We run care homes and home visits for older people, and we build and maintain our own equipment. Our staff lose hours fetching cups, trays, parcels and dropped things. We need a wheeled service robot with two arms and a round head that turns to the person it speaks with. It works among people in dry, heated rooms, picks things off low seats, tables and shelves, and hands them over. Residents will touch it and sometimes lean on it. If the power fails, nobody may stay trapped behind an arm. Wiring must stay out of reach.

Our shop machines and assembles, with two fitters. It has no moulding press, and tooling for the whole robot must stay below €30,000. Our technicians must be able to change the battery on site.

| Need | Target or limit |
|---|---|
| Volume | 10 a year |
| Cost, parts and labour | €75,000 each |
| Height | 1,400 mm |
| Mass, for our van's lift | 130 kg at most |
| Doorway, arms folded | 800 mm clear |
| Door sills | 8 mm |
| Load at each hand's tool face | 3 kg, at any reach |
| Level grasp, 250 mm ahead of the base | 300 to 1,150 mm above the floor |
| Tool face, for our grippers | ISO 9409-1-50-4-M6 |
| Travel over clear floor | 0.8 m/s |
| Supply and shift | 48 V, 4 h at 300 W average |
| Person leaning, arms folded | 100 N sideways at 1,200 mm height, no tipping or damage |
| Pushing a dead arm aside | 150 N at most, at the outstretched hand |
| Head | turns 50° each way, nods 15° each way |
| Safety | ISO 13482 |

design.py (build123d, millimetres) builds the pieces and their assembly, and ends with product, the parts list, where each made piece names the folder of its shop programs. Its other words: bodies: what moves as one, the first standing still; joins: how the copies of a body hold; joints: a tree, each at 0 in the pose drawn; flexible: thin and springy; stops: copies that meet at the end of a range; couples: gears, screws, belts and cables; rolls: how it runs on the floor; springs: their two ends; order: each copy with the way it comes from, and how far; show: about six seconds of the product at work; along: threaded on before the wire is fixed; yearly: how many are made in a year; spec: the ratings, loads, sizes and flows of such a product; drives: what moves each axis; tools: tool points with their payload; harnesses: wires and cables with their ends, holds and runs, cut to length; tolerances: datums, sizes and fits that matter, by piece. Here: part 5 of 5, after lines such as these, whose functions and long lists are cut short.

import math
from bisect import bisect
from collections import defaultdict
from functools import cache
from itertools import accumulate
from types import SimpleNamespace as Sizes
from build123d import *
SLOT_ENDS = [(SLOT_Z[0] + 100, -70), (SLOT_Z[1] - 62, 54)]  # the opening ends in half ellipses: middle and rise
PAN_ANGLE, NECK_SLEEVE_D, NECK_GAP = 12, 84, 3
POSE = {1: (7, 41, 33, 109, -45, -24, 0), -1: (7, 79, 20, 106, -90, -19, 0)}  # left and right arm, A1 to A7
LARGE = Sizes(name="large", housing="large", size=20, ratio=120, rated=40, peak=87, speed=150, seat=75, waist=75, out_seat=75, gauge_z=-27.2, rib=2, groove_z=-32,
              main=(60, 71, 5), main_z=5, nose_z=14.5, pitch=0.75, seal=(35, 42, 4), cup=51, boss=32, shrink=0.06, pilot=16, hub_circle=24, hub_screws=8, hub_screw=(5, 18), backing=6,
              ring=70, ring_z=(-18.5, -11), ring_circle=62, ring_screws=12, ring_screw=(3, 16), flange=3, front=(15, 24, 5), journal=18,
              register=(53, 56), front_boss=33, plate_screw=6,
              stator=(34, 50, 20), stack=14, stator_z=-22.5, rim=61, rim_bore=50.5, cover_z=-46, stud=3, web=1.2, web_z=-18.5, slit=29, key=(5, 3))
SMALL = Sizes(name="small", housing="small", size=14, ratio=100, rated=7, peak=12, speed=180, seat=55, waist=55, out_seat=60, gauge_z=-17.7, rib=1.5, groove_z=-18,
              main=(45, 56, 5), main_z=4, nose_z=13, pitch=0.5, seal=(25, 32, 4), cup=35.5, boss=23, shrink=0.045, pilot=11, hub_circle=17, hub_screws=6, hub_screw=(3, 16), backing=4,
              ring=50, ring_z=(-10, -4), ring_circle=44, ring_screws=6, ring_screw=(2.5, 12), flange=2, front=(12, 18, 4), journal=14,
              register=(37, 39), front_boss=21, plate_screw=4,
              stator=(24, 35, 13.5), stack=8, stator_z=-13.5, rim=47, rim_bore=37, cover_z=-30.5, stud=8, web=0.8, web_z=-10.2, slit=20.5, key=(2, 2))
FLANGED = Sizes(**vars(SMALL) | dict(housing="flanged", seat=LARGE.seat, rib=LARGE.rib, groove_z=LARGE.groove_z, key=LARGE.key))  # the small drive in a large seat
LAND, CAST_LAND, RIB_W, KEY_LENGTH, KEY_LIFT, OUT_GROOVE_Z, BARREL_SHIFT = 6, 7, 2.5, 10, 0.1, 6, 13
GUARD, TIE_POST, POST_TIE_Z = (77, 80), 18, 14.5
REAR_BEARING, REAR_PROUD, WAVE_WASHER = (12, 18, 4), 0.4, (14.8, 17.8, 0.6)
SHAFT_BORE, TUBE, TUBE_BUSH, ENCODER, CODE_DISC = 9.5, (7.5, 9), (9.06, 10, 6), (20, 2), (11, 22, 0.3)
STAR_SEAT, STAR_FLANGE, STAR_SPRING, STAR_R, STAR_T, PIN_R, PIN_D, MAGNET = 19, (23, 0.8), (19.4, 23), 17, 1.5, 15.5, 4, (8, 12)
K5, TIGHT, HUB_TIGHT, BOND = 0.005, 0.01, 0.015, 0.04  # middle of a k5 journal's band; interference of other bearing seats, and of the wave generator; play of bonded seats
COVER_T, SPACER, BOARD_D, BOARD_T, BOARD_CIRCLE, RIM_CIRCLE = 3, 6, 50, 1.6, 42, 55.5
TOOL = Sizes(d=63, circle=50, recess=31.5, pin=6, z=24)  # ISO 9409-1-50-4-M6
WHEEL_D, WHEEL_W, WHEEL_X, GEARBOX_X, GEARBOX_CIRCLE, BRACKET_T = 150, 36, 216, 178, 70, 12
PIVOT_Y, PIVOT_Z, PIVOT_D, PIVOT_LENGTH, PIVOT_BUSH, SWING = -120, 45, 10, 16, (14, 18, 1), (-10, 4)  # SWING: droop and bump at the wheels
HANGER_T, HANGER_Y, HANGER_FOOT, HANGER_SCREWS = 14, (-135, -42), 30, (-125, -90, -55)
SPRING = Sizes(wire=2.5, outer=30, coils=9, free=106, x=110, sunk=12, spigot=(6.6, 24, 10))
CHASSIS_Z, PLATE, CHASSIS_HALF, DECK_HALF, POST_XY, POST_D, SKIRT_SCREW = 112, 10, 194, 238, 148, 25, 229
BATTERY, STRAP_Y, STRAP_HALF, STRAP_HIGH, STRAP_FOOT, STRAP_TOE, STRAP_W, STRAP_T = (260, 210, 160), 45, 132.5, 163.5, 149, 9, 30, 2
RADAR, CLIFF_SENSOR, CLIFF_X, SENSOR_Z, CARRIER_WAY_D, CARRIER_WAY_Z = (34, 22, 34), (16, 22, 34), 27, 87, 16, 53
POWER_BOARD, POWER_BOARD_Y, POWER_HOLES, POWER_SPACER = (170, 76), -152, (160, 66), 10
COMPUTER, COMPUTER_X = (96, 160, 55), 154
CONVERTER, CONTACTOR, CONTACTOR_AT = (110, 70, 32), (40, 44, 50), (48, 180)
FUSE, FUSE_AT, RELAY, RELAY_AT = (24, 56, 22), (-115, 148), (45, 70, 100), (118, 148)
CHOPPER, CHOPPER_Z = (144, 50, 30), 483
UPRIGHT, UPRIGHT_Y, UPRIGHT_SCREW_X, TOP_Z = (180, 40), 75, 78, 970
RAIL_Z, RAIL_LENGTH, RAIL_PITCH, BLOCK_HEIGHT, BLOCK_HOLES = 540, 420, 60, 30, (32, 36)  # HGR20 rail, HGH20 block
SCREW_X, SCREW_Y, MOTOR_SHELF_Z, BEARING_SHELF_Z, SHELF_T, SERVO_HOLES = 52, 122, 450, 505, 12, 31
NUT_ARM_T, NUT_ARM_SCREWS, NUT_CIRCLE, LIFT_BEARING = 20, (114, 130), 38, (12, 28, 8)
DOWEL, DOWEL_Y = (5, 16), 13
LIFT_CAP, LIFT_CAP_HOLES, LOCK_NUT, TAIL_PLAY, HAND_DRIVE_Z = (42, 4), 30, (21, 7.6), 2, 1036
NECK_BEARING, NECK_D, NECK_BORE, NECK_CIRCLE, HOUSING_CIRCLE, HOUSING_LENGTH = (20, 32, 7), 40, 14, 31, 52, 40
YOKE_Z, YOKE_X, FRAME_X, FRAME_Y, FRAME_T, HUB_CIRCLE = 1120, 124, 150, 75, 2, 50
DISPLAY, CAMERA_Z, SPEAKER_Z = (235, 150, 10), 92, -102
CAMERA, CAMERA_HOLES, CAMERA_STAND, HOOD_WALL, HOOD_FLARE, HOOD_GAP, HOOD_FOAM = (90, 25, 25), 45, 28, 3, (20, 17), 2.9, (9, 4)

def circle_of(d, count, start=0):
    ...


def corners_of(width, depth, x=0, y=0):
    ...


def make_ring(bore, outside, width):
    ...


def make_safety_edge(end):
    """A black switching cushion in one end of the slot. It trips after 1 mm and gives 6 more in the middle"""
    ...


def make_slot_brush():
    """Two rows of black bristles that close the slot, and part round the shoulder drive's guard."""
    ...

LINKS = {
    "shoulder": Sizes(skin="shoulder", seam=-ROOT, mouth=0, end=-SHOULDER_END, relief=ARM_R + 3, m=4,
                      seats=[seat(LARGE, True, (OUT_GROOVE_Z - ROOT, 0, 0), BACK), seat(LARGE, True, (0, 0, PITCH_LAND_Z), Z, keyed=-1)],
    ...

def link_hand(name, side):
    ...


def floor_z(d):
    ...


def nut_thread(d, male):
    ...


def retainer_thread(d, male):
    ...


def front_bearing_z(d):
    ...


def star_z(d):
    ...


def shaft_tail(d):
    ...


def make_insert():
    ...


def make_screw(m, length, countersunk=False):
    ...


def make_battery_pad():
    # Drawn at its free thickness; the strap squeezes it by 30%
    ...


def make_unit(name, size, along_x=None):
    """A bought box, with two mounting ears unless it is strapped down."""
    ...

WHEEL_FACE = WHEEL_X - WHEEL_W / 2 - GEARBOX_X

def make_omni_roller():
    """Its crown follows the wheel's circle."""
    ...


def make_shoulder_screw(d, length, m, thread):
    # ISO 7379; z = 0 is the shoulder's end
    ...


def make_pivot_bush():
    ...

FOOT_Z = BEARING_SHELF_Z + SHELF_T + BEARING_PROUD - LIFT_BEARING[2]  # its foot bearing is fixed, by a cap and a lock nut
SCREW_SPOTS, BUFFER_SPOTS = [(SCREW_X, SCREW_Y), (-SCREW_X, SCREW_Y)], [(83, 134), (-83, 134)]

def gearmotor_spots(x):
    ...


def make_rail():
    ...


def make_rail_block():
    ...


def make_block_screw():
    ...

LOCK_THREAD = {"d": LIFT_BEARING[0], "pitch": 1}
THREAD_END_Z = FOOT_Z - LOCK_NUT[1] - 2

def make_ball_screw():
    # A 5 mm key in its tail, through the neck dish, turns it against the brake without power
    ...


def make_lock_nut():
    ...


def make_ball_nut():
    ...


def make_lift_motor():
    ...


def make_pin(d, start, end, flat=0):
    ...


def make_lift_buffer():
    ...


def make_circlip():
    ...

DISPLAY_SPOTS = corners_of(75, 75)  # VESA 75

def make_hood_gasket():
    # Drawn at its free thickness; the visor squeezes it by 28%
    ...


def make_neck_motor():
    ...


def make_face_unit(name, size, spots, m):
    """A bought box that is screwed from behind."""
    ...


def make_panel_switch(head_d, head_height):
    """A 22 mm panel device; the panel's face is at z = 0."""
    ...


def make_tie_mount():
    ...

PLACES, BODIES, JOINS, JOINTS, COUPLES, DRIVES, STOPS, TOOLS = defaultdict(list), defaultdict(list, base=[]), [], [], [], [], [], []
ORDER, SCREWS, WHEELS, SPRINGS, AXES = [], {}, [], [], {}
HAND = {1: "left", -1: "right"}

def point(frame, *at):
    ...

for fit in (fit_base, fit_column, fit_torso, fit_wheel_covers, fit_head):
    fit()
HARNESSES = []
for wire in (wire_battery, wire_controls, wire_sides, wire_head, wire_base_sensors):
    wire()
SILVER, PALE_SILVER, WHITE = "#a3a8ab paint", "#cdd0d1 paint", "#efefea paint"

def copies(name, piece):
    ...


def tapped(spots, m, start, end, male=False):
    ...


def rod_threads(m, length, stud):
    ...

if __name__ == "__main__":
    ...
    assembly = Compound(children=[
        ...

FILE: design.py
        *copies("Omni roller", make_omni_roller()),  # Omni roller
        *copies("Wheel axle screw", make_shoulder_screw(12, 40, 10, 16)),  # Wheel axle screw
        *copies("Pivot screw", make_shoulder_screw(PIVOT_D, PIVOT_LENGTH, 8, 13)),  # Pivot screw
        *copies("Pivot bush", make_pivot_bush()),  # Pivot bush
        *copies("Spring spigot", make_ring(*SPRING.spigot)),  # Spring spigot
        *copies("Battery pad", make_battery_pad()),  # Battery pad
        *copies("Battery", make_unit("Battery", BATTERY)),  # Battery
        *copies("Motion computer", make_unit("Motion computer", COMPUTER, False)),  # Motion computer
        *copies("Vision computer", make_unit("Vision computer", COMPUTER, False)),  # Vision computer
        *copies("DC converter", make_unit("DC converter", CONVERTER, True)),  # DC converter
        *copies("Main fuse", make_unit("Main fuse", FUSE, False)),  # Main fuse
        *copies("Safety relay", make_unit("Safety relay", RELAY, False)),  # Safety relay
        *copies("Contactor", make_unit("Contactor", CONTACTOR, True)),  # Contactor
        *copies("Brake chopper", make_unit("Brake chopper", CHOPPER, True)),  # Brake chopper
        *copies("Radar", make_unit("Radar", RADAR, False)),  # Radar
        *copies("Cliff sensor", make_unit("Cliff sensor", CLIFF_SENSOR, False)),  # Cliff sensor
        *copies("Lift rail", make_rail()),  # Lift rail
        *copies("Rail block", make_rail_block()),  # Rail block
        *copies("Block screw", make_block_screw()),  # Block screw
        *copies("Ball screw", make_ball_screw()),  # Ball screw
        *copies("Ball nut", make_ball_nut()),  # Ball nut
        *copies("Lock nut", make_lock_nut()),  # Lock nut
        *copies("Lift servo", make_lift_motor()),  # Lift servo
        *copies("Lift servo shaft", make_pin(8, -30, 30)),  # Lift servo shaft
        *copies("Coupling", make_ring(8, 20, 28)),  # Coupling
        *copies("Lift buffer", make_lift_buffer()),  # Lift buffer
        *copies("Neck gearmotor", make_neck_motor()),  # Neck gearmotor
        *copies("Neck gearmotor shaft", make_pin(6, -15, 26, 16)),  # Neck gearmotor shaft
        *copies("Circlip", make_circlip()),  # Circlip
        *copies("Dowel", make_pin(DOWEL[0] + TIGHT, 0, DOWEL[1])),  # Dowel
        *copies("Display", make_face_unit("Display", DISPLAY, DISPLAY_SPOTS, 4)),  # Display
        *copies("Depth camera", make_face_unit("Depth camera", CAMERA, circle_of(CAMERA_HOLES, 2), 3)),  # Depth camera
        *copies("Hood gasket", make_hood_gasket()),  # Hood gasket
        *copies("Speaker", make_face_unit("Speaker", (80, 36, 22), circle_of(CAMERA_HOLES, 2), 3)),  # Speaker
        *copies("Main switch", make_panel_switch(24, 16)),  # Main switch
        *copies("Emergency stop button", make_panel_switch(40, 26)),  # Emergency stop button
        *copies("Reset button", make_panel_switch(22, 10)),  # Reset button
        *copies("Charging socket", make_panel_switch(26, 10)),  # Charging socket
        *copies("Panel nut", make_ring(22, 29, 5)),  # Panel nut
        *copies("Slot brush", make_slot_brush()),  # Slot brush
        *copies("Safety edge lower", make_safety_edge(SLOT_ENDS[0])),  # Safety edge lower
        *copies("Safety edge upper", make_safety_edge(SLOT_ENDS[1])),  # Safety edge upper
        *copies("Tie mount", make_tie_mount()),  # Tie mount
        *copies("Insert", make_insert()),  # Insert
        *copies("Set screw", make_pin(3, -5, 0)),  # Set screw
        *copies("Hand screw", make_screw(3, 8, True)),  # Hand screw
        *copies("Plate screw large, thread lock", make_screw(2, LARGE.plate_screw, True)),  # Plate screw large, thread lock
        *copies("Plate screw small, thread lock", make_screw(2, SMALL.plate_screw, True)),  # Plate screw small, thread lock
        *copies("Screw M2.5x5, thread lock", make_screw(2.5, 5)),  # Screw M2.5x5, thread lock
        *copies("Screw M2.5x8, thread lock", make_screw(2.5, 8)),  # Screw M2.5x8, thread lock
        *copies("Screw M2.5x12, thread lock", make_screw(2.5, 12)),  # Screw M2.5x12, thread lock
        *copies("Screw M3x8, thread lock", make_screw(3, 8)),  # Screw M3x8, thread lock
        *copies("Screw M3x10, thread lock", make_screw(3, 10)),  # Screw M3x10, thread lock
        *copies("Screw M3x16, thread lock", make_screw(3, 16)),  # Screw M3x16, thread lock
        *copies("Screw M3x35, thread lock", make_screw(3, 35)),  # Screw M3x35, thread lock
        *copies("Screw M4x8, thread lock", make_screw(4, 8)),  # Screw M4x8, thread lock
        *copies("Screw M4x10, thread lock", make_screw(4, 10)),  # Screw M4x10, thread lock
        *copies("Screw M4x12, thread lock", make_screw(4, 12)),  # Screw M4x12, thread lock
        *copies("Screw M4x14, thread lock", make_screw(4, 14)),  # Screw M4x14, thread lock
        *copies("Screw M4x16, thread lock", make_screw(4, 16)),  # Screw M4x16, thread lock
        *copies("Screw M4x20, thread lock", make_screw(4, 20)),  # Screw M4x20, thread lock
        *copies("Screw M5x10, thread lock", make_screw(5, 10)),  # Screw M5x10, thread lock
        *copies("Screw M5x18, thread lock", make_screw(5, 18)),  # Screw M5x18, thread lock
        *copies("Screw M5x20, thread lock", make_screw(5, 20)),  # Screw M5x20, thread lock
        *copies("Screw M5x30, thread lock", make_screw(5, 30)),  # Screw M5x30, thread lock
        *copies("Screw M6x12, thread lock", make_screw(6, 12)),  # Screw M6x12, thread lock
        *copies("Screw M6x18, thread lock", make_screw(6, 18)),  # Screw M6x18, thread lock
        *copies("Screw M6x20, thread lock", make_screw(6, 20)),  # Screw M6x20, thread lock
        *copies("Screw M6x25, thread lock", make_screw(6, 25)),  # Screw M6x25, thread lock
        *copies("Screw M6x50, thread lock", make_screw(6, 50)),  # Screw M6x50, thread lock
        *copies("Screw M8x25, thread lock", make_screw(8, 25)),  # Screw M8x25, thread lock
        *copies("Screw M8x80, thread lock", make_screw(8, 80)),  # Screw M8x80, thread lock
    ])

def both_arms(lift, *angles):
    return {f"{hand} {axis}": value for side, hand in HAND.items() for axis, value in
            [("lift", lift)] + [(f"A{k + 1}", (angles or POSE[side])[k] - POSE[side][k]) for k in range(7)]}


def fits(*features):
    """The close diameters of a turned piece, as (diameter as drawn, z, class)."""
    return {"general": "ISO 2768-mK", "features": [{"at": [d / 2, 0, z], "size": fit} for d, z, fit in features]}


def levels(sheet, *faces):
    """Adds plane faces that are held closely, as (a point on it, plus or minus)."""
    return sheet | {"features": sheet["features"] + [{"at": list(at), "place": band} for at, band in faces]}


def drive_fits(d):
    # H and h seats are drawn at their nominal size. Others are drawn at the middle of their band: js5 on K5 is k5, and JS6 on TIGHT is G6 or M6
    main, fore, aft, hub = d.main_z + 2.5, front_bearing_z(d) + 2, d.cover_z - 2, floor_z(d) - 3
    return {f"Gear housing {d.housing}": levels(fits((d.ring, d.ring_z[1] - 1, "H6"), (d.main[0], main, "h6")), ((d.seat / 2 + 0.6, 0, d.groove_z - LAND / 2), 0.02)),
            f"Output housing {d.name}": levels(fits((d.main[1] + TIGHT, main, "JS6"), (d.pilot, hub + 4.5, "H7")), ((d.out_seat / 2 + 0.6, 0, OUT_GROOVE_Z + LAND / 2), 0.02)),
            f"Motor housing {d.name}": levels(fits((d.register[1], d.ring_z[0] + 0.5, "h6"), (d.front[1], fore, "H6"), (d.rim_bore, d.cover_z + 1, "H7")),
                                              ((d.front[1] / 2 - 0.6, 0, front_bearing_z(d)), 0.05)),
            f"Motor cover {d.name}": fits((REAR_BEARING[1] + TIGHT, aft, "JS6"), (d.rim_bore - 0.04, d.cover_z + 0.4, "js6")),
            f"Motor shaft {d.name}": levels(fits((d.front[0] + K5, fore, "js5"), (REAR_BEARING[0] + K5, aft, "js5"), (TUBE_BUSH[1], shaft_tail(d) + 3, "H7"),
                                                 (STAR_SEAT, star_z(d) + 1, "h8")), ((STAR_SEAT / 2 + 1, 0, star_z(d)), 0.05)),
            f"Output shaft {d.name}": fits((d.boss, hub, "h6"), (d.pilot - 0.03, d.main_z + 2, "js6"), (d.pilot - 0.03, hub + 4.5, "js6")),
            f"Sealing sleeve {d.name}": fits((d.boss - d.shrink, hub, "H6"))}


def land_fits():
    """The square flank of every land; the wedge is cut from it in the same set-up."""
    sheets = {}
    for (name, link), (side, hand) in ((item, arm) for item in LINKS.items() for arm in HAND.items()):
        lids = {"roll lid": link.seats[:1], "pitch lid": link.seats[1:]} if name == "elbow" else {"lid": link.seats}
        for half, seats in {"shell": link.seats, **lids}.items():
            spots = [s.face.from_local_coords((*circle_of(s.wedge - 1, 1, 30 if half == "shell" else 210)[0], -LAND / 2)) for s in seats]
            sheets[f"{name.title()} {half} {hand}"] = {"features": [{"at": point(Location(), p.X, link_hand(name, side) * p.Y, p.Z), "place": 0.025} for p in spots]}
    return sheets

def seat_fits():
    neck, journal = NECK_BEARING[1] - TIGHT, NECK_BEARING[0] + TIGHT
    bores = lambda d, spots, z, fit: {"general": "ISO 2768-mK", "features": [{"at": [x + d / 2, y, z], "size": fit} for x, y in spots]}
    flange = fits((SMALL.main[1] + TIGHT, SMALL.main_z + 2.5, "JS6"), (SMALL.pilot, floor_z(SMALL) + 1.5, "H7"), (TOOL.recess, TOOL.z - 3, "H7"), (TOOL.d, TOOL.z / 2, "h8"))
    flange["features"].append({"at": [0, TOOL.circle / 2, TOOL.z - 3], "size": "H7"})
    return {"Tool flange": flange, "Pan housing": fits((neck, PLATE - 3, "JS6"), (neck, PLATE - HOUSING_LENGTH + 3, "JS6")),
            "Neck shaft": fits((journal, TOP_Z, "js6")), "Ear hub": fits((journal, YOKE_X + PLATE / 2, "js6")),
            "Yoke arm left": fits((neck, PLATE / 2, "JS6")), "Yoke arm right": fits((neck, PLATE / 2, "JS6")),
            "Bearing shelf": bores(LIFT_BEARING[1], SCREW_SPOTS, SHELF_T - 4, "H7"), "Top plate": bores(LIFT_BEARING[1], SCREW_SPOTS, 4, "H7"),
            "Axle hanger": bores(PIVOT_BUSH[0], [(PIVOT_Y, PIVOT_Z)], HANGER_T / 2, "H7"), "together": [["Upright", "Deck plate"], ["Upright", "Top plate"]]}


product = {
    "name": "Two-arm wheeled service robot with a ball head",
    "yearly": 10,
    "pieces": {
        "Torso shell": {"folder": "torso_shell", "material": "PA6", "finish": SILVER},
        "Skirt": {"folder": "skirt", "material": "PA6", "finish": SILVER},
        "Seam band": {"folder": "seam_band", "material": "ABS", "finish": "#e6e6e2 plastic"},
        "Wheel cover": {"folder": "wheel_cover", "material": "PA12", "finish": WHITE},
        "Battery door": {"folder": "battery_door", "material": "PA12", "finish": WHITE},
        "Back hatch": {"folder": "back_hatch", "material": "PA12", "finish": SILVER},
        "Belly panel": {"folder": "belly_panel", "material": "PA12", "finish": WHITE},
        "Collar": {"folder": "collar", "material": "PA12", "finish": WHITE},
        "Neck dish": {"folder": "neck_dish", "material": "PA12", "finish": "black paint"},
        "Slot frame upper": {"folder": "slot_frame_upper", "material": "PA12", "finish": WHITE},
        "Slot frame lower": {"folder": "slot_frame_lower", "material": "PA12", "finish": WHITE},
        "Back rack": {"folder": "back_rack", "material": "PA12", "finish": WHITE},
        "Switch panel": {"folder": "switch_panel", "material": "PA12", "finish": WHITE},
        "Helmet front": {"folder": "helmet_front", "material": "PA12", "finish": WHITE},
        "Helmet back": {"folder": "helmet_back", "material": "PA12", "finish": WHITE},
        "Brow bezel": {"folder": "brow_bezel", "material": "PA12", "finish": PALE_SILVER},
        "Chin bezel": {"folder": "chin_bezel", "material": "PA12", "finish": PALE_SILVER},
        "Visor": {"folder": "visor", "material": "acrylic", "finish": "#08090b plastic"},
        "Ear cap": {"folder": "ear_cap", "material": "PA12", "finish": PALE_SILVER},
        "Shoulder shell left": {"folder": "shoulder_shell_left", "material": "aluminium A356", "finish": WHITE},
        "Shoulder lid left": {"folder": "shoulder_lid_left", "material": "aluminium A356", "finish": WHITE},
        "Shoulder shell right": {"folder": "shoulder_shell_right", "material": "aluminium A356", "finish": WHITE},
        "Shoulder lid right": {"folder": "shoulder_lid_right", "material": "aluminium A356", "finish": WHITE},
        "Elbow shell left": {"folder": "elbow_shell_left", "material": "aluminium A356", "finish": WHITE},
        "Elbow roll lid left": {"folder": "elbow_roll_lid_left", "material": "aluminium A356", "finish": WHITE},
        "Elbow pitch lid left": {"folder": "elbow_pitch_lid_left", "material": "aluminium A356", "finish": WHITE},
        "Elbow shell right": {"folder": "elbow_shell_right", "material": "aluminium A356", "finish": WHITE},
        "Elbow roll lid right": {"folder": "elbow_roll_lid_right", "material": "aluminium A356", "finish": WHITE},
        "Elbow pitch lid right": {"folder": "elbow_pitch_lid_right", "material": "aluminium A356", "finish": WHITE},
        "Forearm shell left": {"folder": "forearm_shell_left", "material": "aluminium A356", "finish": WHITE},
        "Forearm lid left": {"folder": "forearm_lid_left", "material": "aluminium A356", "finish": WHITE},
        "Forearm shell right": {"folder": "forearm_shell_right", "material": "aluminium A356", "finish": WHITE},
        "Forearm lid right": {"folder": "forearm_lid_right", "material": "aluminium A356", "finish": WHITE},
        "Wrist shell left": {"folder": "wrist_shell_left", "material": "aluminium A356", "finish": WHITE},
        "Wrist lid left": {"folder": "wrist_lid_left", "material": "aluminium A356", "finish": WHITE},
        "Wrist shell right": {"folder": "wrist_shell_right", "material": "aluminium A356", "finish": WHITE},
        "Wrist lid right": {"folder": "wrist_lid_right", "material": "aluminium A356", "finish": WHITE},
        "Joint cap": {"folder": "joint_cap", "material": "PA12", "finish": WHITE},
        "Hand block": {"folder": "hand_block", "material": "PA12", "finish": WHITE},
        "Gear housing large": {"folder": "gear_housing_large", "material": "aluminium 7075-T6", "finish": "black anodised", "threads": [nut_thread(LARGE, True)]},
        "Output housing large": {"folder": "output_housing_large", "material": "aluminium 7075-T6", "finish": "black anodised", "threads": [retainer_thread(LARGE, False)]},
        "Bearing retainer large": {"folder": "bearing_retainer_large", "material": "aluminium 7075-T6", "finish": "aluminium", "threads": [retainer_thread(LARGE, True)]},
        "Bearing nut large": {"folder": "bearing_nut_large", "material": "alloy steel 42CrMo4", "finish": "steel", "threads": [nut_thread(LARGE, False)]},
        "Output shaft large": {"folder": "output_shaft_large", "material": "alloy steel 42CrMo4", "finish": "steel"},
        "Sealing sleeve large": {"folder": "sealing_sleeve_large", "material": "alloy steel 42CrMo4", "finish": "steel"},
        "Backing ring large": {"folder": "backing_ring_large", "material": "alloy steel 42CrMo4", "finish": "steel"},
        "Sensor tube large": {"folder": "sensor_tube_large", "material": "stainless steel 304", "finish": "steel"},
        "Motor housing large": {"folder": "motor_housing_large", "material": "aluminium 6061-T6", "finish": "aluminium"},
        "Motor cover large": {"folder": "motor_cover_large", "material": "aluminium 6061-T6", "finish": "aluminium"},
        "Motor shaft large": {"folder": "motor_shaft_large", "material": "alloy steel 42CrMo4", "finish": "steel"},
        "Gear housing small": {"folder": "gear_housing_small", "material": "aluminium 7075-T6", "finish": "black anodised", "threads": [nut_thread(SMALL, True)]},
        "Output housing small": {"folder": "output_housing_small", "material": "aluminium 7075-T6", "finish": "black anodised", "threads": [retainer_thread(SMALL, False)]},
        "Bearing retainer small": {"folder": "bearing_retainer_small", "material": "aluminium 7075-T6", "finish": "aluminium", "threads": [retainer_thread(SMALL, True)]},
        "Bearing nut small": {"folder": "bearing_nut_small", "material": "alloy steel 42CrMo4", "finish": "steel", "threads": [nut_thread(SMALL, False)]},
        "Output shaft small": {"folder": "output_shaft_small", "material": "alloy steel 42CrMo4", "finish": "steel"},
        "Sealing sleeve small": {"folder": "sealing_sleeve_small", "material": "alloy steel 42CrMo4", "finish": "steel"},
        "Backing ring small": {"folder": "backing_ring_small", "material": "alloy steel 42CrMo4", "finish": "steel"},
        "Sensor tube small": {"folder": "sensor_tube_small", "material": "stainless steel 304", "finish": "steel"},
        "Motor housing small": {"folder": "motor_housing_small", "material": "aluminium 6061-T6", "finish": "aluminium"},
        "Motor cover small": {"folder": "motor_cover_small", "material": "aluminium 6061-T6", "finish": "aluminium"},
        "Motor shaft small": {"folder": "motor_shaft_small", "material": "alloy steel 42CrMo4", "finish": "steel"},
        "Gear housing flanged": {"folder": "gear_housing_flanged", "material": "aluminium 7075-T6", "finish": "black anodised", "threads": [nut_thread(SMALL, True)]},
        "Tool flange": {"folder": "tool_flange", "material": "aluminium 7075-T6", "finish": "aluminium", "threads": [retainer_thread(SMALL, False)]},
        "Brake star": {"folder": "brake_star", "material": "alloy steel 42CrMo4", "finish": "steel"},
        "Brake pin": {"folder": "brake_pin", "material": "free-cutting steel 11SMnPb30", "finish": "steel"},
        "Code disc hub": {"folder": "code_disc_hub", "material": "aluminium 6061-T6", "finish": "black anodised"},
        "Joint board": {"folder": "joint_board", "material": "FR4", "finish": "green plastic"},
        "Power board": {"folder": "power_board", "material": "FR4", "finish": "green plastic"},
        "Chassis plate": {"folder": "chassis_plate", "material": "mild steel S235", "finish": "dark grey paint"},
        "Deck plate": {"folder": "deck_plate", "material": "mild steel S235", "finish": "dark grey paint"},
        "Deck post": {"folder": "deck_post", "material": "mild steel S235", "finish": "zinc steel"},
        "Wheel bracket": {"folder": "wheel_bracket", "material": "aluminium 6061-T6", "finish": "aluminium"},
        "Axle beam": {"folder": "axle_beam", "material": "aluminium 6061-T6", "finish": "aluminium"},
        "Axle hanger": {"folder": "axle_hanger", "material": "aluminium 6061-T6", "finish": "aluminium"},
        "Axle spring": {"folder": "axle_spring", "material": "spring steel", "finish": "zinc steel"},
        "Wheel carrier": {"folder": "wheel_carrier", "material": "aluminium 6061-T6", "finish": "aluminium"},
        "Battery strap": {"folder": "battery_strap", "material": "galvanised steel DX51D", "finish": "zinc steel"},
        "Battery stop": {"folder": "battery_stop", "material": "aluminium 6061-T6", "finish": "aluminium"},
        "Upright": {"folder": "upright", "material": "aluminium 6063-T6", "finish": "aluminium"},
        "Cable wall": {"folder": "cable_wall", "material": "ABS", "finish": "black plastic"},
        "Motor shelf": {"folder": "motor_shelf", "material": "aluminium 6061-T6", "finish": "aluminium"},
        "Bearing shelf": {"folder": "bearing_shelf", "material": "aluminium 6061-T6", "finish": "aluminium"},
        "Top plate": {"folder": "top_plate", "material": "aluminium 6061-T6", "finish": "aluminium"},
        "Carriage left": {"folder": "carriage_left", "material": "aluminium 6061-T6", "finish": "black anodised"},
        "Carriage right": {"folder": "carriage_right", "material": "aluminium 6061-T6", "finish": "black anodised"},
        "Shoulder clamp": {"folder": "shoulder_clamp", "material": "aluminium 6061-T6", "finish": "black anodised"},
        "Nut arm": {"folder": "nut_arm", "material": "aluminium 6061-T6", "finish": "aluminium"},
        "Pan housing": {"folder": "pan_housing", "material": "aluminium 6061-T6", "finish": "aluminium"},
        "Neck shaft": {"folder": "neck_shaft", "material": "aluminium 6061-T6", "finish": "black anodised"},
        "Neck gear": {"folder": "neck_gear", "material": "aluminium 7075-T6", "finish": "aluminium"},
        "Pinion": {"folder": "pinion", "material": "steel C45", "finish": "steel"},
        "Yoke base": {"folder": "yoke_base", "material": "aluminium 6061-T6", "finish": "aluminium"},
        "Yoke arm left": {"folder": "yoke_arm_left", "material": "aluminium 6061-T6", "finish": "aluminium"},
        "Yoke arm right": {"folder": "yoke_arm_right", "material": "aluminium 6061-T6", "finish": "aluminium"},
        "Ear hub": {"folder": "ear_hub", "material": "aluminium 6061-T6", "finish": "aluminium"},
        "Hub nut plate": {"folder": "hub_nut_plate", "material": "aluminium 6061-T6", "finish": "aluminium"},
        "Head frame": {"folder": "head_frame", "material": "aluminium 5052-H32", "finish": "aluminium"},
        "Camera hood": {"folder": "camera_hood", "material": "PA12", "finish": "black paint"},
        "Gauge guard": {"folder": "gauge_guard", "material": "PA12", "finish": "black paint"},
        "Bearing plate large": {"folder": "bearing_plate_large", "material": "stainless steel 304", "finish": "steel"},
        "Bearing plate small": {"folder": "bearing_plate_small", "material": "stainless steel 304", "finish": "steel"},
        "Lift bearing cap": {"folder": "lift_bearing_cap", "material": "mild steel S235", "finish": "zinc steel"},
        "Circular spline large": {"bought": "strain wave reducer set, cup type, size 20, ratio 120:1", "finish": "steel", "grams": 105},
        "Flexspline large": {"bought": "strain wave reducer set, cup type, size 20, ratio 120:1", "finish": "steel", "grams": 45},
        "Wave generator large": {"bought": "strain wave reducer set, cup type, size 20, ratio 120:1", "finish": "steel", "grams": 75},
        "Stator large": {"bought": "frameless servo motor 50x14, 48 V 4 A, 0.5 N m rated, 1.4 N m peak", "finish": "copper", "grams": 105},
        "Rotor large": {"bought": "frameless servo motor 50x14, 48 V 4 A, 0.5 N m rated, 1.4 N m peak", "finish": "steel", "grams": 35},
        "Main bearing large inner ring": {"bought": "crossed roller bearing RAU6005 60x71x5", "finish": "steel", "grams": 22},
        "Main bearing large outer ring": {"bought": "crossed roller bearing RAU6005 60x71x5", "finish": "steel", "grams": 22},
        "Shaft seal large": {"bought": "radial shaft seal 35x42x4", "finish": "black rubber", "grams": 3, "material": "rubber NBR"},
        "Torque sensor large": {"bought": "foil strain gauge band, full bridge for torque, 1000 ohm, 3.3 V, with leads, 230 long", "finish": "#c8862a plastic", "grams": 1, "flexible": True},
        "Brake spring large": {"bought": "crest-to-crest wave spring 19.4x23, free length 6, 160 N at 3.5", "finish": "steel", "grams": 1.6},
        "Brake spring elbow": {"bought": "crest-to-crest wave spring 19.4x23, free length 6, 110 N at 3.5", "finish": "steel", "grams": 1.4},
        "Key large": {"bought": "parallel key DIN 6885-3 B 5x3x10", "finish": "steel", "grams": 1.2},
        "Circular spline small": {"bought": "strain wave reducer set, cup type, size 14, ratio 100:1", "finish": "steel", "grams": 42},
        "Flexspline small": {"bought": "strain wave reducer set, cup type, size 14, ratio 100:1", "finish": "steel", "grams": 18},
        "Wave generator small": {"bought": "strain wave reducer set, cup type, size 14, ratio 100:1", "finish": "steel", "grams": 30},
        "Stator small": {"bought": "frameless servo motor 35x8, 48 V 1 A, 0.12 N m rated, 0.36 N m peak", "finish": "copper", "grams": 40},
        "Rotor small": {"bought": "frameless servo motor 35x8, 48 V 1 A, 0.12 N m rated, 0.36 N m peak", "finish": "steel", "grams": 14},
        "Main bearing small inner ring": {"bought": "crossed roller bearing RAU4505 45x56x5", "finish": "steel", "grams": 16},
        "Main bearing small outer ring": {"bought": "crossed roller bearing RAU4505 45x56x5", "finish": "steel", "grams": 16},
        "Shaft seal small": {"bought": "radial shaft seal 25x32x4", "finish": "black rubber", "grams": 2, "material": "rubber NBR"},
        "Torque sensor small": {"bought": "foil strain gauge band, full bridge for torque, 1000 ohm, 3.3 V, with leads, 165 long", "finish": "#c8862a plastic", "grams": 1, "flexible": True},
        "Brake spring small": {"bought": "crest-to-crest wave spring 19.4x23, free length 6, 32 N at 3.25", "finish": "steel", "grams": 0.8},
        "Key small": {"bought": "parallel key DIN 6885 B 2x2x10", "finish": "steel", "grams": 0.3},
        "Bearing 6802 inner ring": {"bought": "BEARING 6802"},
        "Bearing 6802 outer ring": {"bought": "BEARING 6802"},
        "Bearing 6701 inner ring": {"bought": "ball bearing 6701 12x18x4", "finish": "steel", "grams": 1.5},
        "Bearing 6701 outer ring": {"bought": "ball bearing 6701 12x18x4", "finish": "steel", "grams": 1.5},
        "Bearing 6001 inner ring": {"bought": "BEARING 6001"},
        "Bearing 6001 outer ring": {"bought": "BEARING 6001"},
        "Bearing 6804 inner ring": {"bought": "BEARING 6804"},
        "Bearing 6804 outer ring": {"bought": "BEARING 6804"},
        "Brake solenoid": {"bought": "brake solenoid 8x12 with return spring, 12 V 1 W, stroke 2, for a pin brake of 1 N m", "finish": "steel", "grams": 3.4},
        "Brake plunger": {"bought": "brake solenoid 8x12 with return spring, 12 V 1 W, stroke 2, for a pin brake of 1 N m", "finish": "steel", "grams": 0.6},
        "Motor encoder ring": {"bought": "magnetic encoder ring 12x20x2", "finish": "dark grey plastic", "grams": 2},
        "Code disc": {"bought": "reflective code disc 11x22x0.3 with absolute track", "finish": "chrome", "grams": 0.7},
        "Hub set screw": {"bought": "ISO4026 M3x3"},
        "Tube bush": {"bought": "PTFE-lined plain bush 9x10x6", "finish": "bronze", "grams": 0.6},
        "Wave washer": {"bought": "wave spring washer 14.8x17.8x0.15, free height 1.3, 15 N at 0.6", "finish": "blackened steel", "grams": 0.1, "flexible": True},
        "Spacer rod large": {"bought": "hexagon spacer M2.5x6, male-female, stud 3", "finish": "brass", "grams": 0.6, "threads": rod_threads(2.5, SPACER, LARGE.stud)},
        "Spacer rod small": {"bought": "hexagon spacer M2.5x6, male-female, stud 8", "finish": "brass", "grams": 0.8, "threads": rod_threads(2.5, SPACER, SMALL.stud)},
        "Tie post": {"bought": "hexagon spacer M2.5x18, male-female, stud 5", "finish": "brass", "grams": 1.8, "threads": rod_threads(2.5, TIE_POST, 5)},
        "Power board spacer": {"bought": "hexagon spacer M3x10, male-female, stud 6", "finish": "brass", "grams": 2.1, "threads": rod_threads(3, POWER_SPACER, 6)},
        "Wheel gearmotor": {"bought": "servo gearmotor 60 mm, 48 V 250 W, planetary gearbox 20:1, with driver, encoder and 1.3 N m brake", "finish": "black paint", "grams": 2500, "threads": tapped(circle_of(GEARBOX_CIRCLE, 4, 45), 5, 0, -10)},
        "Wheel gearmotor shaft": {"bought": "servo gearmotor 60 mm, 48 V 250 W, planetary gearbox 20:1, with driver, encoder and 1.3 N m brake", "finish": "steel", "grams": 180, "threads": tapped([(0, 0)], 6, WHEEL_FACE + WHEEL_W - 0.5, WHEEL_FACE + WHEEL_W - 16.5)},
        "Drive wheel": {"bought": "drive wheel 150x36, polyurethane tyre on a cast iron hub, bore 16 with keyway", "finish": "dark grey rubber", "grams": 1900},
        "Wheel washer": {"bought": "washer DIN 440 6.6x22x2", "finish": "zinc steel", "grams": 5},
        "Omni wheel": {"bought": "omni wheel 100x39, two rows of polyurethane rollers, ball bearings, bore 12, 80 kg", "finish": "aluminium", "grams": 385},
        "Omni roller": {"bought": "omni wheel 100x39, two rows of polyurethane rollers, ball bearings, bore 12, 80 kg", "finish": "dark grey plastic", "grams": 12},
        "Wheel axle screw": {"bought": "shoulder screw ISO 7379 12x40, M10, with locking patch", "finish": "blackened steel", "grams": 60, "threads": tapped([(0, 0)], 10, 0, -16, True)},
        "Pivot screw": {"bought": "shoulder screw ISO 7379 10x16, M8, with locking patch", "finish": "blackened steel", "grams": 24, "threads": tapped([(0, 0)], 8, 0, -13, True)},
        "Pivot bush": {"bought": "flanged sintered bronze bush 10x14x15, flange 18x1", "finish": "bronze", "grams": 9},
        "Spring spigot": {"bought": "nylon spacer 6.6x24x10", "finish": "black plastic", "grams": 4},
        "Battery pad": {"bought": "self-adhesive EPDM foam pad 60x28x5", "finish": "black rubber", "grams": 1.2, "material": "foam"},
        "Battery": {"bought": "LiFePO4 battery 48 V 30 Ah with protection circuit (BMS), thermistor and fused charge port", "finish": "#27476e plastic", "grams": 15000},
        "Motion computer": {"bought": "real-time computer with fan and CAN FD, 12 V 25 W", "finish": "dark grey paint", "grams": 1100},
        "Vision computer": {"bought": "vision and speech computer with fan, 12 V 45 W", "finish": "dark grey paint", "grams": 1200},
        "DC converter": {"bought": "DC converter 48 V to 12 V, 120 W, current limited", "finish": "aluminium", "grams": 450},
        "Main fuse": {"bought": "blade fuse 20 A 58 V in a holder with M5 studs", "finish": "black plastic", "grams": 45},
        "Safety relay": {"bought": "configurable two-channel safety relay with delayed outputs, monitored reset, feedback loop, four 8k2 edge inputs, nine sensor inputs, seven signal outputs and radio stop receiver, 12 V 3 W", "finish": "#e0b400 plastic", "grams": 320},
        "Contactor": {"bought": "DC contactor 48 V 50 A with mirror contact, coil 12 V 2 W with suppressor", "finish": "black plastic", "grams": 180},
        "Brake chopper": {"bought": "brake chopper for a 48 V rail, with its resistor of 4 ohms in a finned case and a thermal switch (NC), clamps at 56 volts", "finish": "aluminium", "grams": 380},
        "Radar": {"bought": "60 GHz obstacle radar, field 140 degrees, range 2 m, two monitored outputs, 12 V 1.5 W", "finish": "black plastic", "grams": 40},
        "Cliff sensor": {"bought": "optical floor distance sensor, looks down, one switching output, 12 V 0.3 W", "finish": "black plastic", "grams": 15},
        "Lift rail": {"bought": "profile rail HGR20 x 420 with block HGH20CA", "finish": "steel", "grams": 930},
        "Rail block": {"bought": "profile rail HGR20 x 420 with block HGH20CA", "finish": "steel", "grams": 300, "threads": tapped(corners_of(*BLOCK_HOLES), 5, BLOCK_HEIGHT, BLOCK_HEIGHT - 6)},
        "Block screw": {"bought": "socket cap screw M5x18 with captive lock washer 9x1", "finish": "blackened steel", "grams": 4.4, "threads": tapped([(0, 0)], 5, 0, -17, True)},
        "Ball screw": {"bought": "ball screw 16x5 with flanged nut, ends machined", "finish": "steel", "grams": 725, "threads": [LOCK_THREAD | {"male": True, "from": [0, 0, THREAD_END_Z], "to": [0, 0, FOOT_Z + 1]}]},
        "Ball nut": {"bought": "ball screw 16x5 with flanged nut, ends machined", "finish": "steel", "grams": 180},
        "Lock nut": {"bought": "self-locking slotted nut GUK M12x1", "finish": "zinc steel", "grams": 10, "threads": [LOCK_THREAD | {"male": False, "from": [0, 0, 0], "to": [0, 0, -LOCK_NUT[1]]}]},
        "Lift servo": {"bought": "servo motor 42 mm, 48 V 100 W, 0.4 N m, with driver, absolute encoder and 0.5 N m brake", "finish": "black paint", "grams": 850, "threads": tapped(corners_of(SERVO_HOLES, SERVO_HOLES), 3, 0, -6)},
        "Lift servo shaft": {"bought": "servo motor 42 mm, 48 V 100 W, 0.4 N m, with driver, absolute encoder and 0.5 N m brake", "finish": "steel", "grams": 25},
        "Coupling": {"bought": "bellows clamp coupling 8x8, 20x28", "finish": "aluminium", "grams": 20},
        "Lift buffer": {"bought": "stop post 10x68 with rubber buffer, M4 stud", "finish": "black plastic", "grams": 18, "threads": tapped([(0, 0)], 4, 0, -8, True)},
        "Neck gearmotor": {"bought": "self-locking servo gearmotor 37 mm, 48 V 5 W, 0.7 N m, with driver and multi-turn absolute encoder", "finish": "steel", "grams": 230, "threads": tapped(gearmotor_spots(0), 3, 0, -7)},
        "Neck gearmotor shaft": {"bought": "self-locking servo gearmotor 37 mm, 48 V 5 W, 0.7 N m, with driver and multi-turn absolute encoder", "finish": "steel", "grams": 9},
        "Circlip": {"bought": "circlip DIN 471 20x1.2", "finish": "blackened steel", "grams": 1.3, "flexible": True},
        "Dowel": {"bought": "ISO2338 5x16"},
        "Display": {"bought": "display 10.1 inch with USB-C input and hub, 5 V 6 W", "finish": "black plastic", "grams": 420, "threads": tapped(DISPLAY_SPOTS, 4, 0, 7)},
        "Depth camera": {"bought": "depth camera, USB, 5 V 2 W", "finish": "aluminium", "grams": 75, "threads": tapped(circle_of(CAMERA_HOLES, 2), 3, 0, 7)},
        "Hood gasket": {"bought": "self-adhesive black EPDM foam strip 9x4, 350 long", "finish": "black rubber", "grams": 2, "material": "foam"},
        "Speaker": {"bought": "speaker with microphone array, USB, 5 V 3 W", "finish": "black plastic", "grams": 70, "threads": tapped(circle_of(CAMERA_HOLES, 2), 3, 0, 7)},
        "Main switch": {"bought": "rotary main switch 22 mm, 48 V 32 A", "finish": "black plastic", "grams": 50, "threads": [{"male": True, "d": 22, "pitch": 1, "from": [0, 0, 0], "to": [0, 0, -14]}]},
        "Emergency stop button": {"bought": "emergency stop button 22 mm, two NC contacts", "finish": "red plastic", "grams": 55, "threads": [{"male": True, "d": 22, "pitch": 1, "from": [0, 0, 0], "to": [0, 0, -14]}]},
        "Reset button": {"bought": "push button 22 mm, one NO contact", "finish": "#1f5fbf plastic", "grams": 30, "threads": [{"male": True, "d": 22, "pitch": 1, "from": [0, 0, 0], "to": [0, 0, -14]}]},
        "Charging socket": {"bought": "charging socket 22 mm with cap, 58 V 10 A", "finish": "black plastic", "grams": 35, "threads": [{"male": True, "d": 22, "pitch": 1, "from": [0, 0, 0], "to": [0, 0, -14]}]},
        "Panel nut": {"bought": "ring nut M22x1", "finish": "black plastic", "grams": 2, "threads": [{"male": False, "d": 22, "pitch": 1, "from": [0, 0, 0], "to": [0, 0, 5]}]},
        "Slot brush": {"bought": "strip brush with nylon bristles, cut to shape", "finish": "black fabric", "grams": 60, "material": "fabric", "flexible": True},
        "Safety edge lower": {"bought": "self-adhesive safety edge moulded to shape, 10 wide, 4 to 10 high, 170 long, with 8k2 end resistor and lead", "finish": "black rubber", "grams": 8, "material": "rubber EPDM"},
        "Safety edge upper": {"bought": "self-adhesive safety edge moulded to shape, 10 wide, 4 to 10 high, 145 long, with 8k2 end resistor and lead", "finish": "black rubber", "grams": 7, "material": "rubber EPDM"},
        "Tie mount": {"bought": "self-adhesive cable tie mount 12x12", "finish": "white plastic", "grams": 0.3},
        "Insert": {"bought": "INSERT M4x4"},
        "Set screw": {"bought": "ISO4026 M3x5"},
        "Hand screw": {"bought": "ISO10642 M3x8"},
        **{f"Plate screw {d.name}, thread lock": {"bought": f"ISO10642 M2x{d.plate_screw}"} for d in (LARGE, SMALL)},
        **{name: {"bought": f"ISO4762 M{m}x{length}"} for name, (m, length) in SCREWS.items()},
    },
    "bodies": dict(BODIES), "joins": JOINS, "joints": JOINTS, "stops": STOPS, "couples": COUPLES, "springs": SPRINGS,
    "drives": DRIVES, "tools": TOOLS, "order": ORDER, "harnesses": HARNESSES,
    "tolerances": drive_fits(LARGE) | drive_fits(SMALL) | drive_fits(FLANGED) | land_fits() | seat_fits(),
    "rolls": {"along": [0, -1, 0], "wheels": WHEELS},
    "show": [
        {"move": {"roll": 300, "head pan": -PAN_ANGLE, **both_arms(0, 5, 35, 10, 60, -20, 10, 40)}, "seconds": 1.3},
        {"move": {"head tilt": 18, **both_arms(-200, 30, 68, 0, 62, 0, 40, 90)}, "seconds": 1.4},
        {"move": {"head tilt": -8, "head pan": -40, **both_arms(40, -12, 68, 0, 62, 0, 40, 90)}, "seconds": 1.5},
        {"move": {"roll": 500, "head pan": 25, **both_arms(40, -12, 45, 10, 40, -40, -30, 50)}, "seconds": 1},
        {"move": {"head tilt": 0, "head pan": 0, **both_arms(0)}, "seconds": 1.3},
    ],
    "spec": {"size": [None, None, 1400], "grams": 110000, "volts": 48, "watts": 300, "run_hours": 4},
}
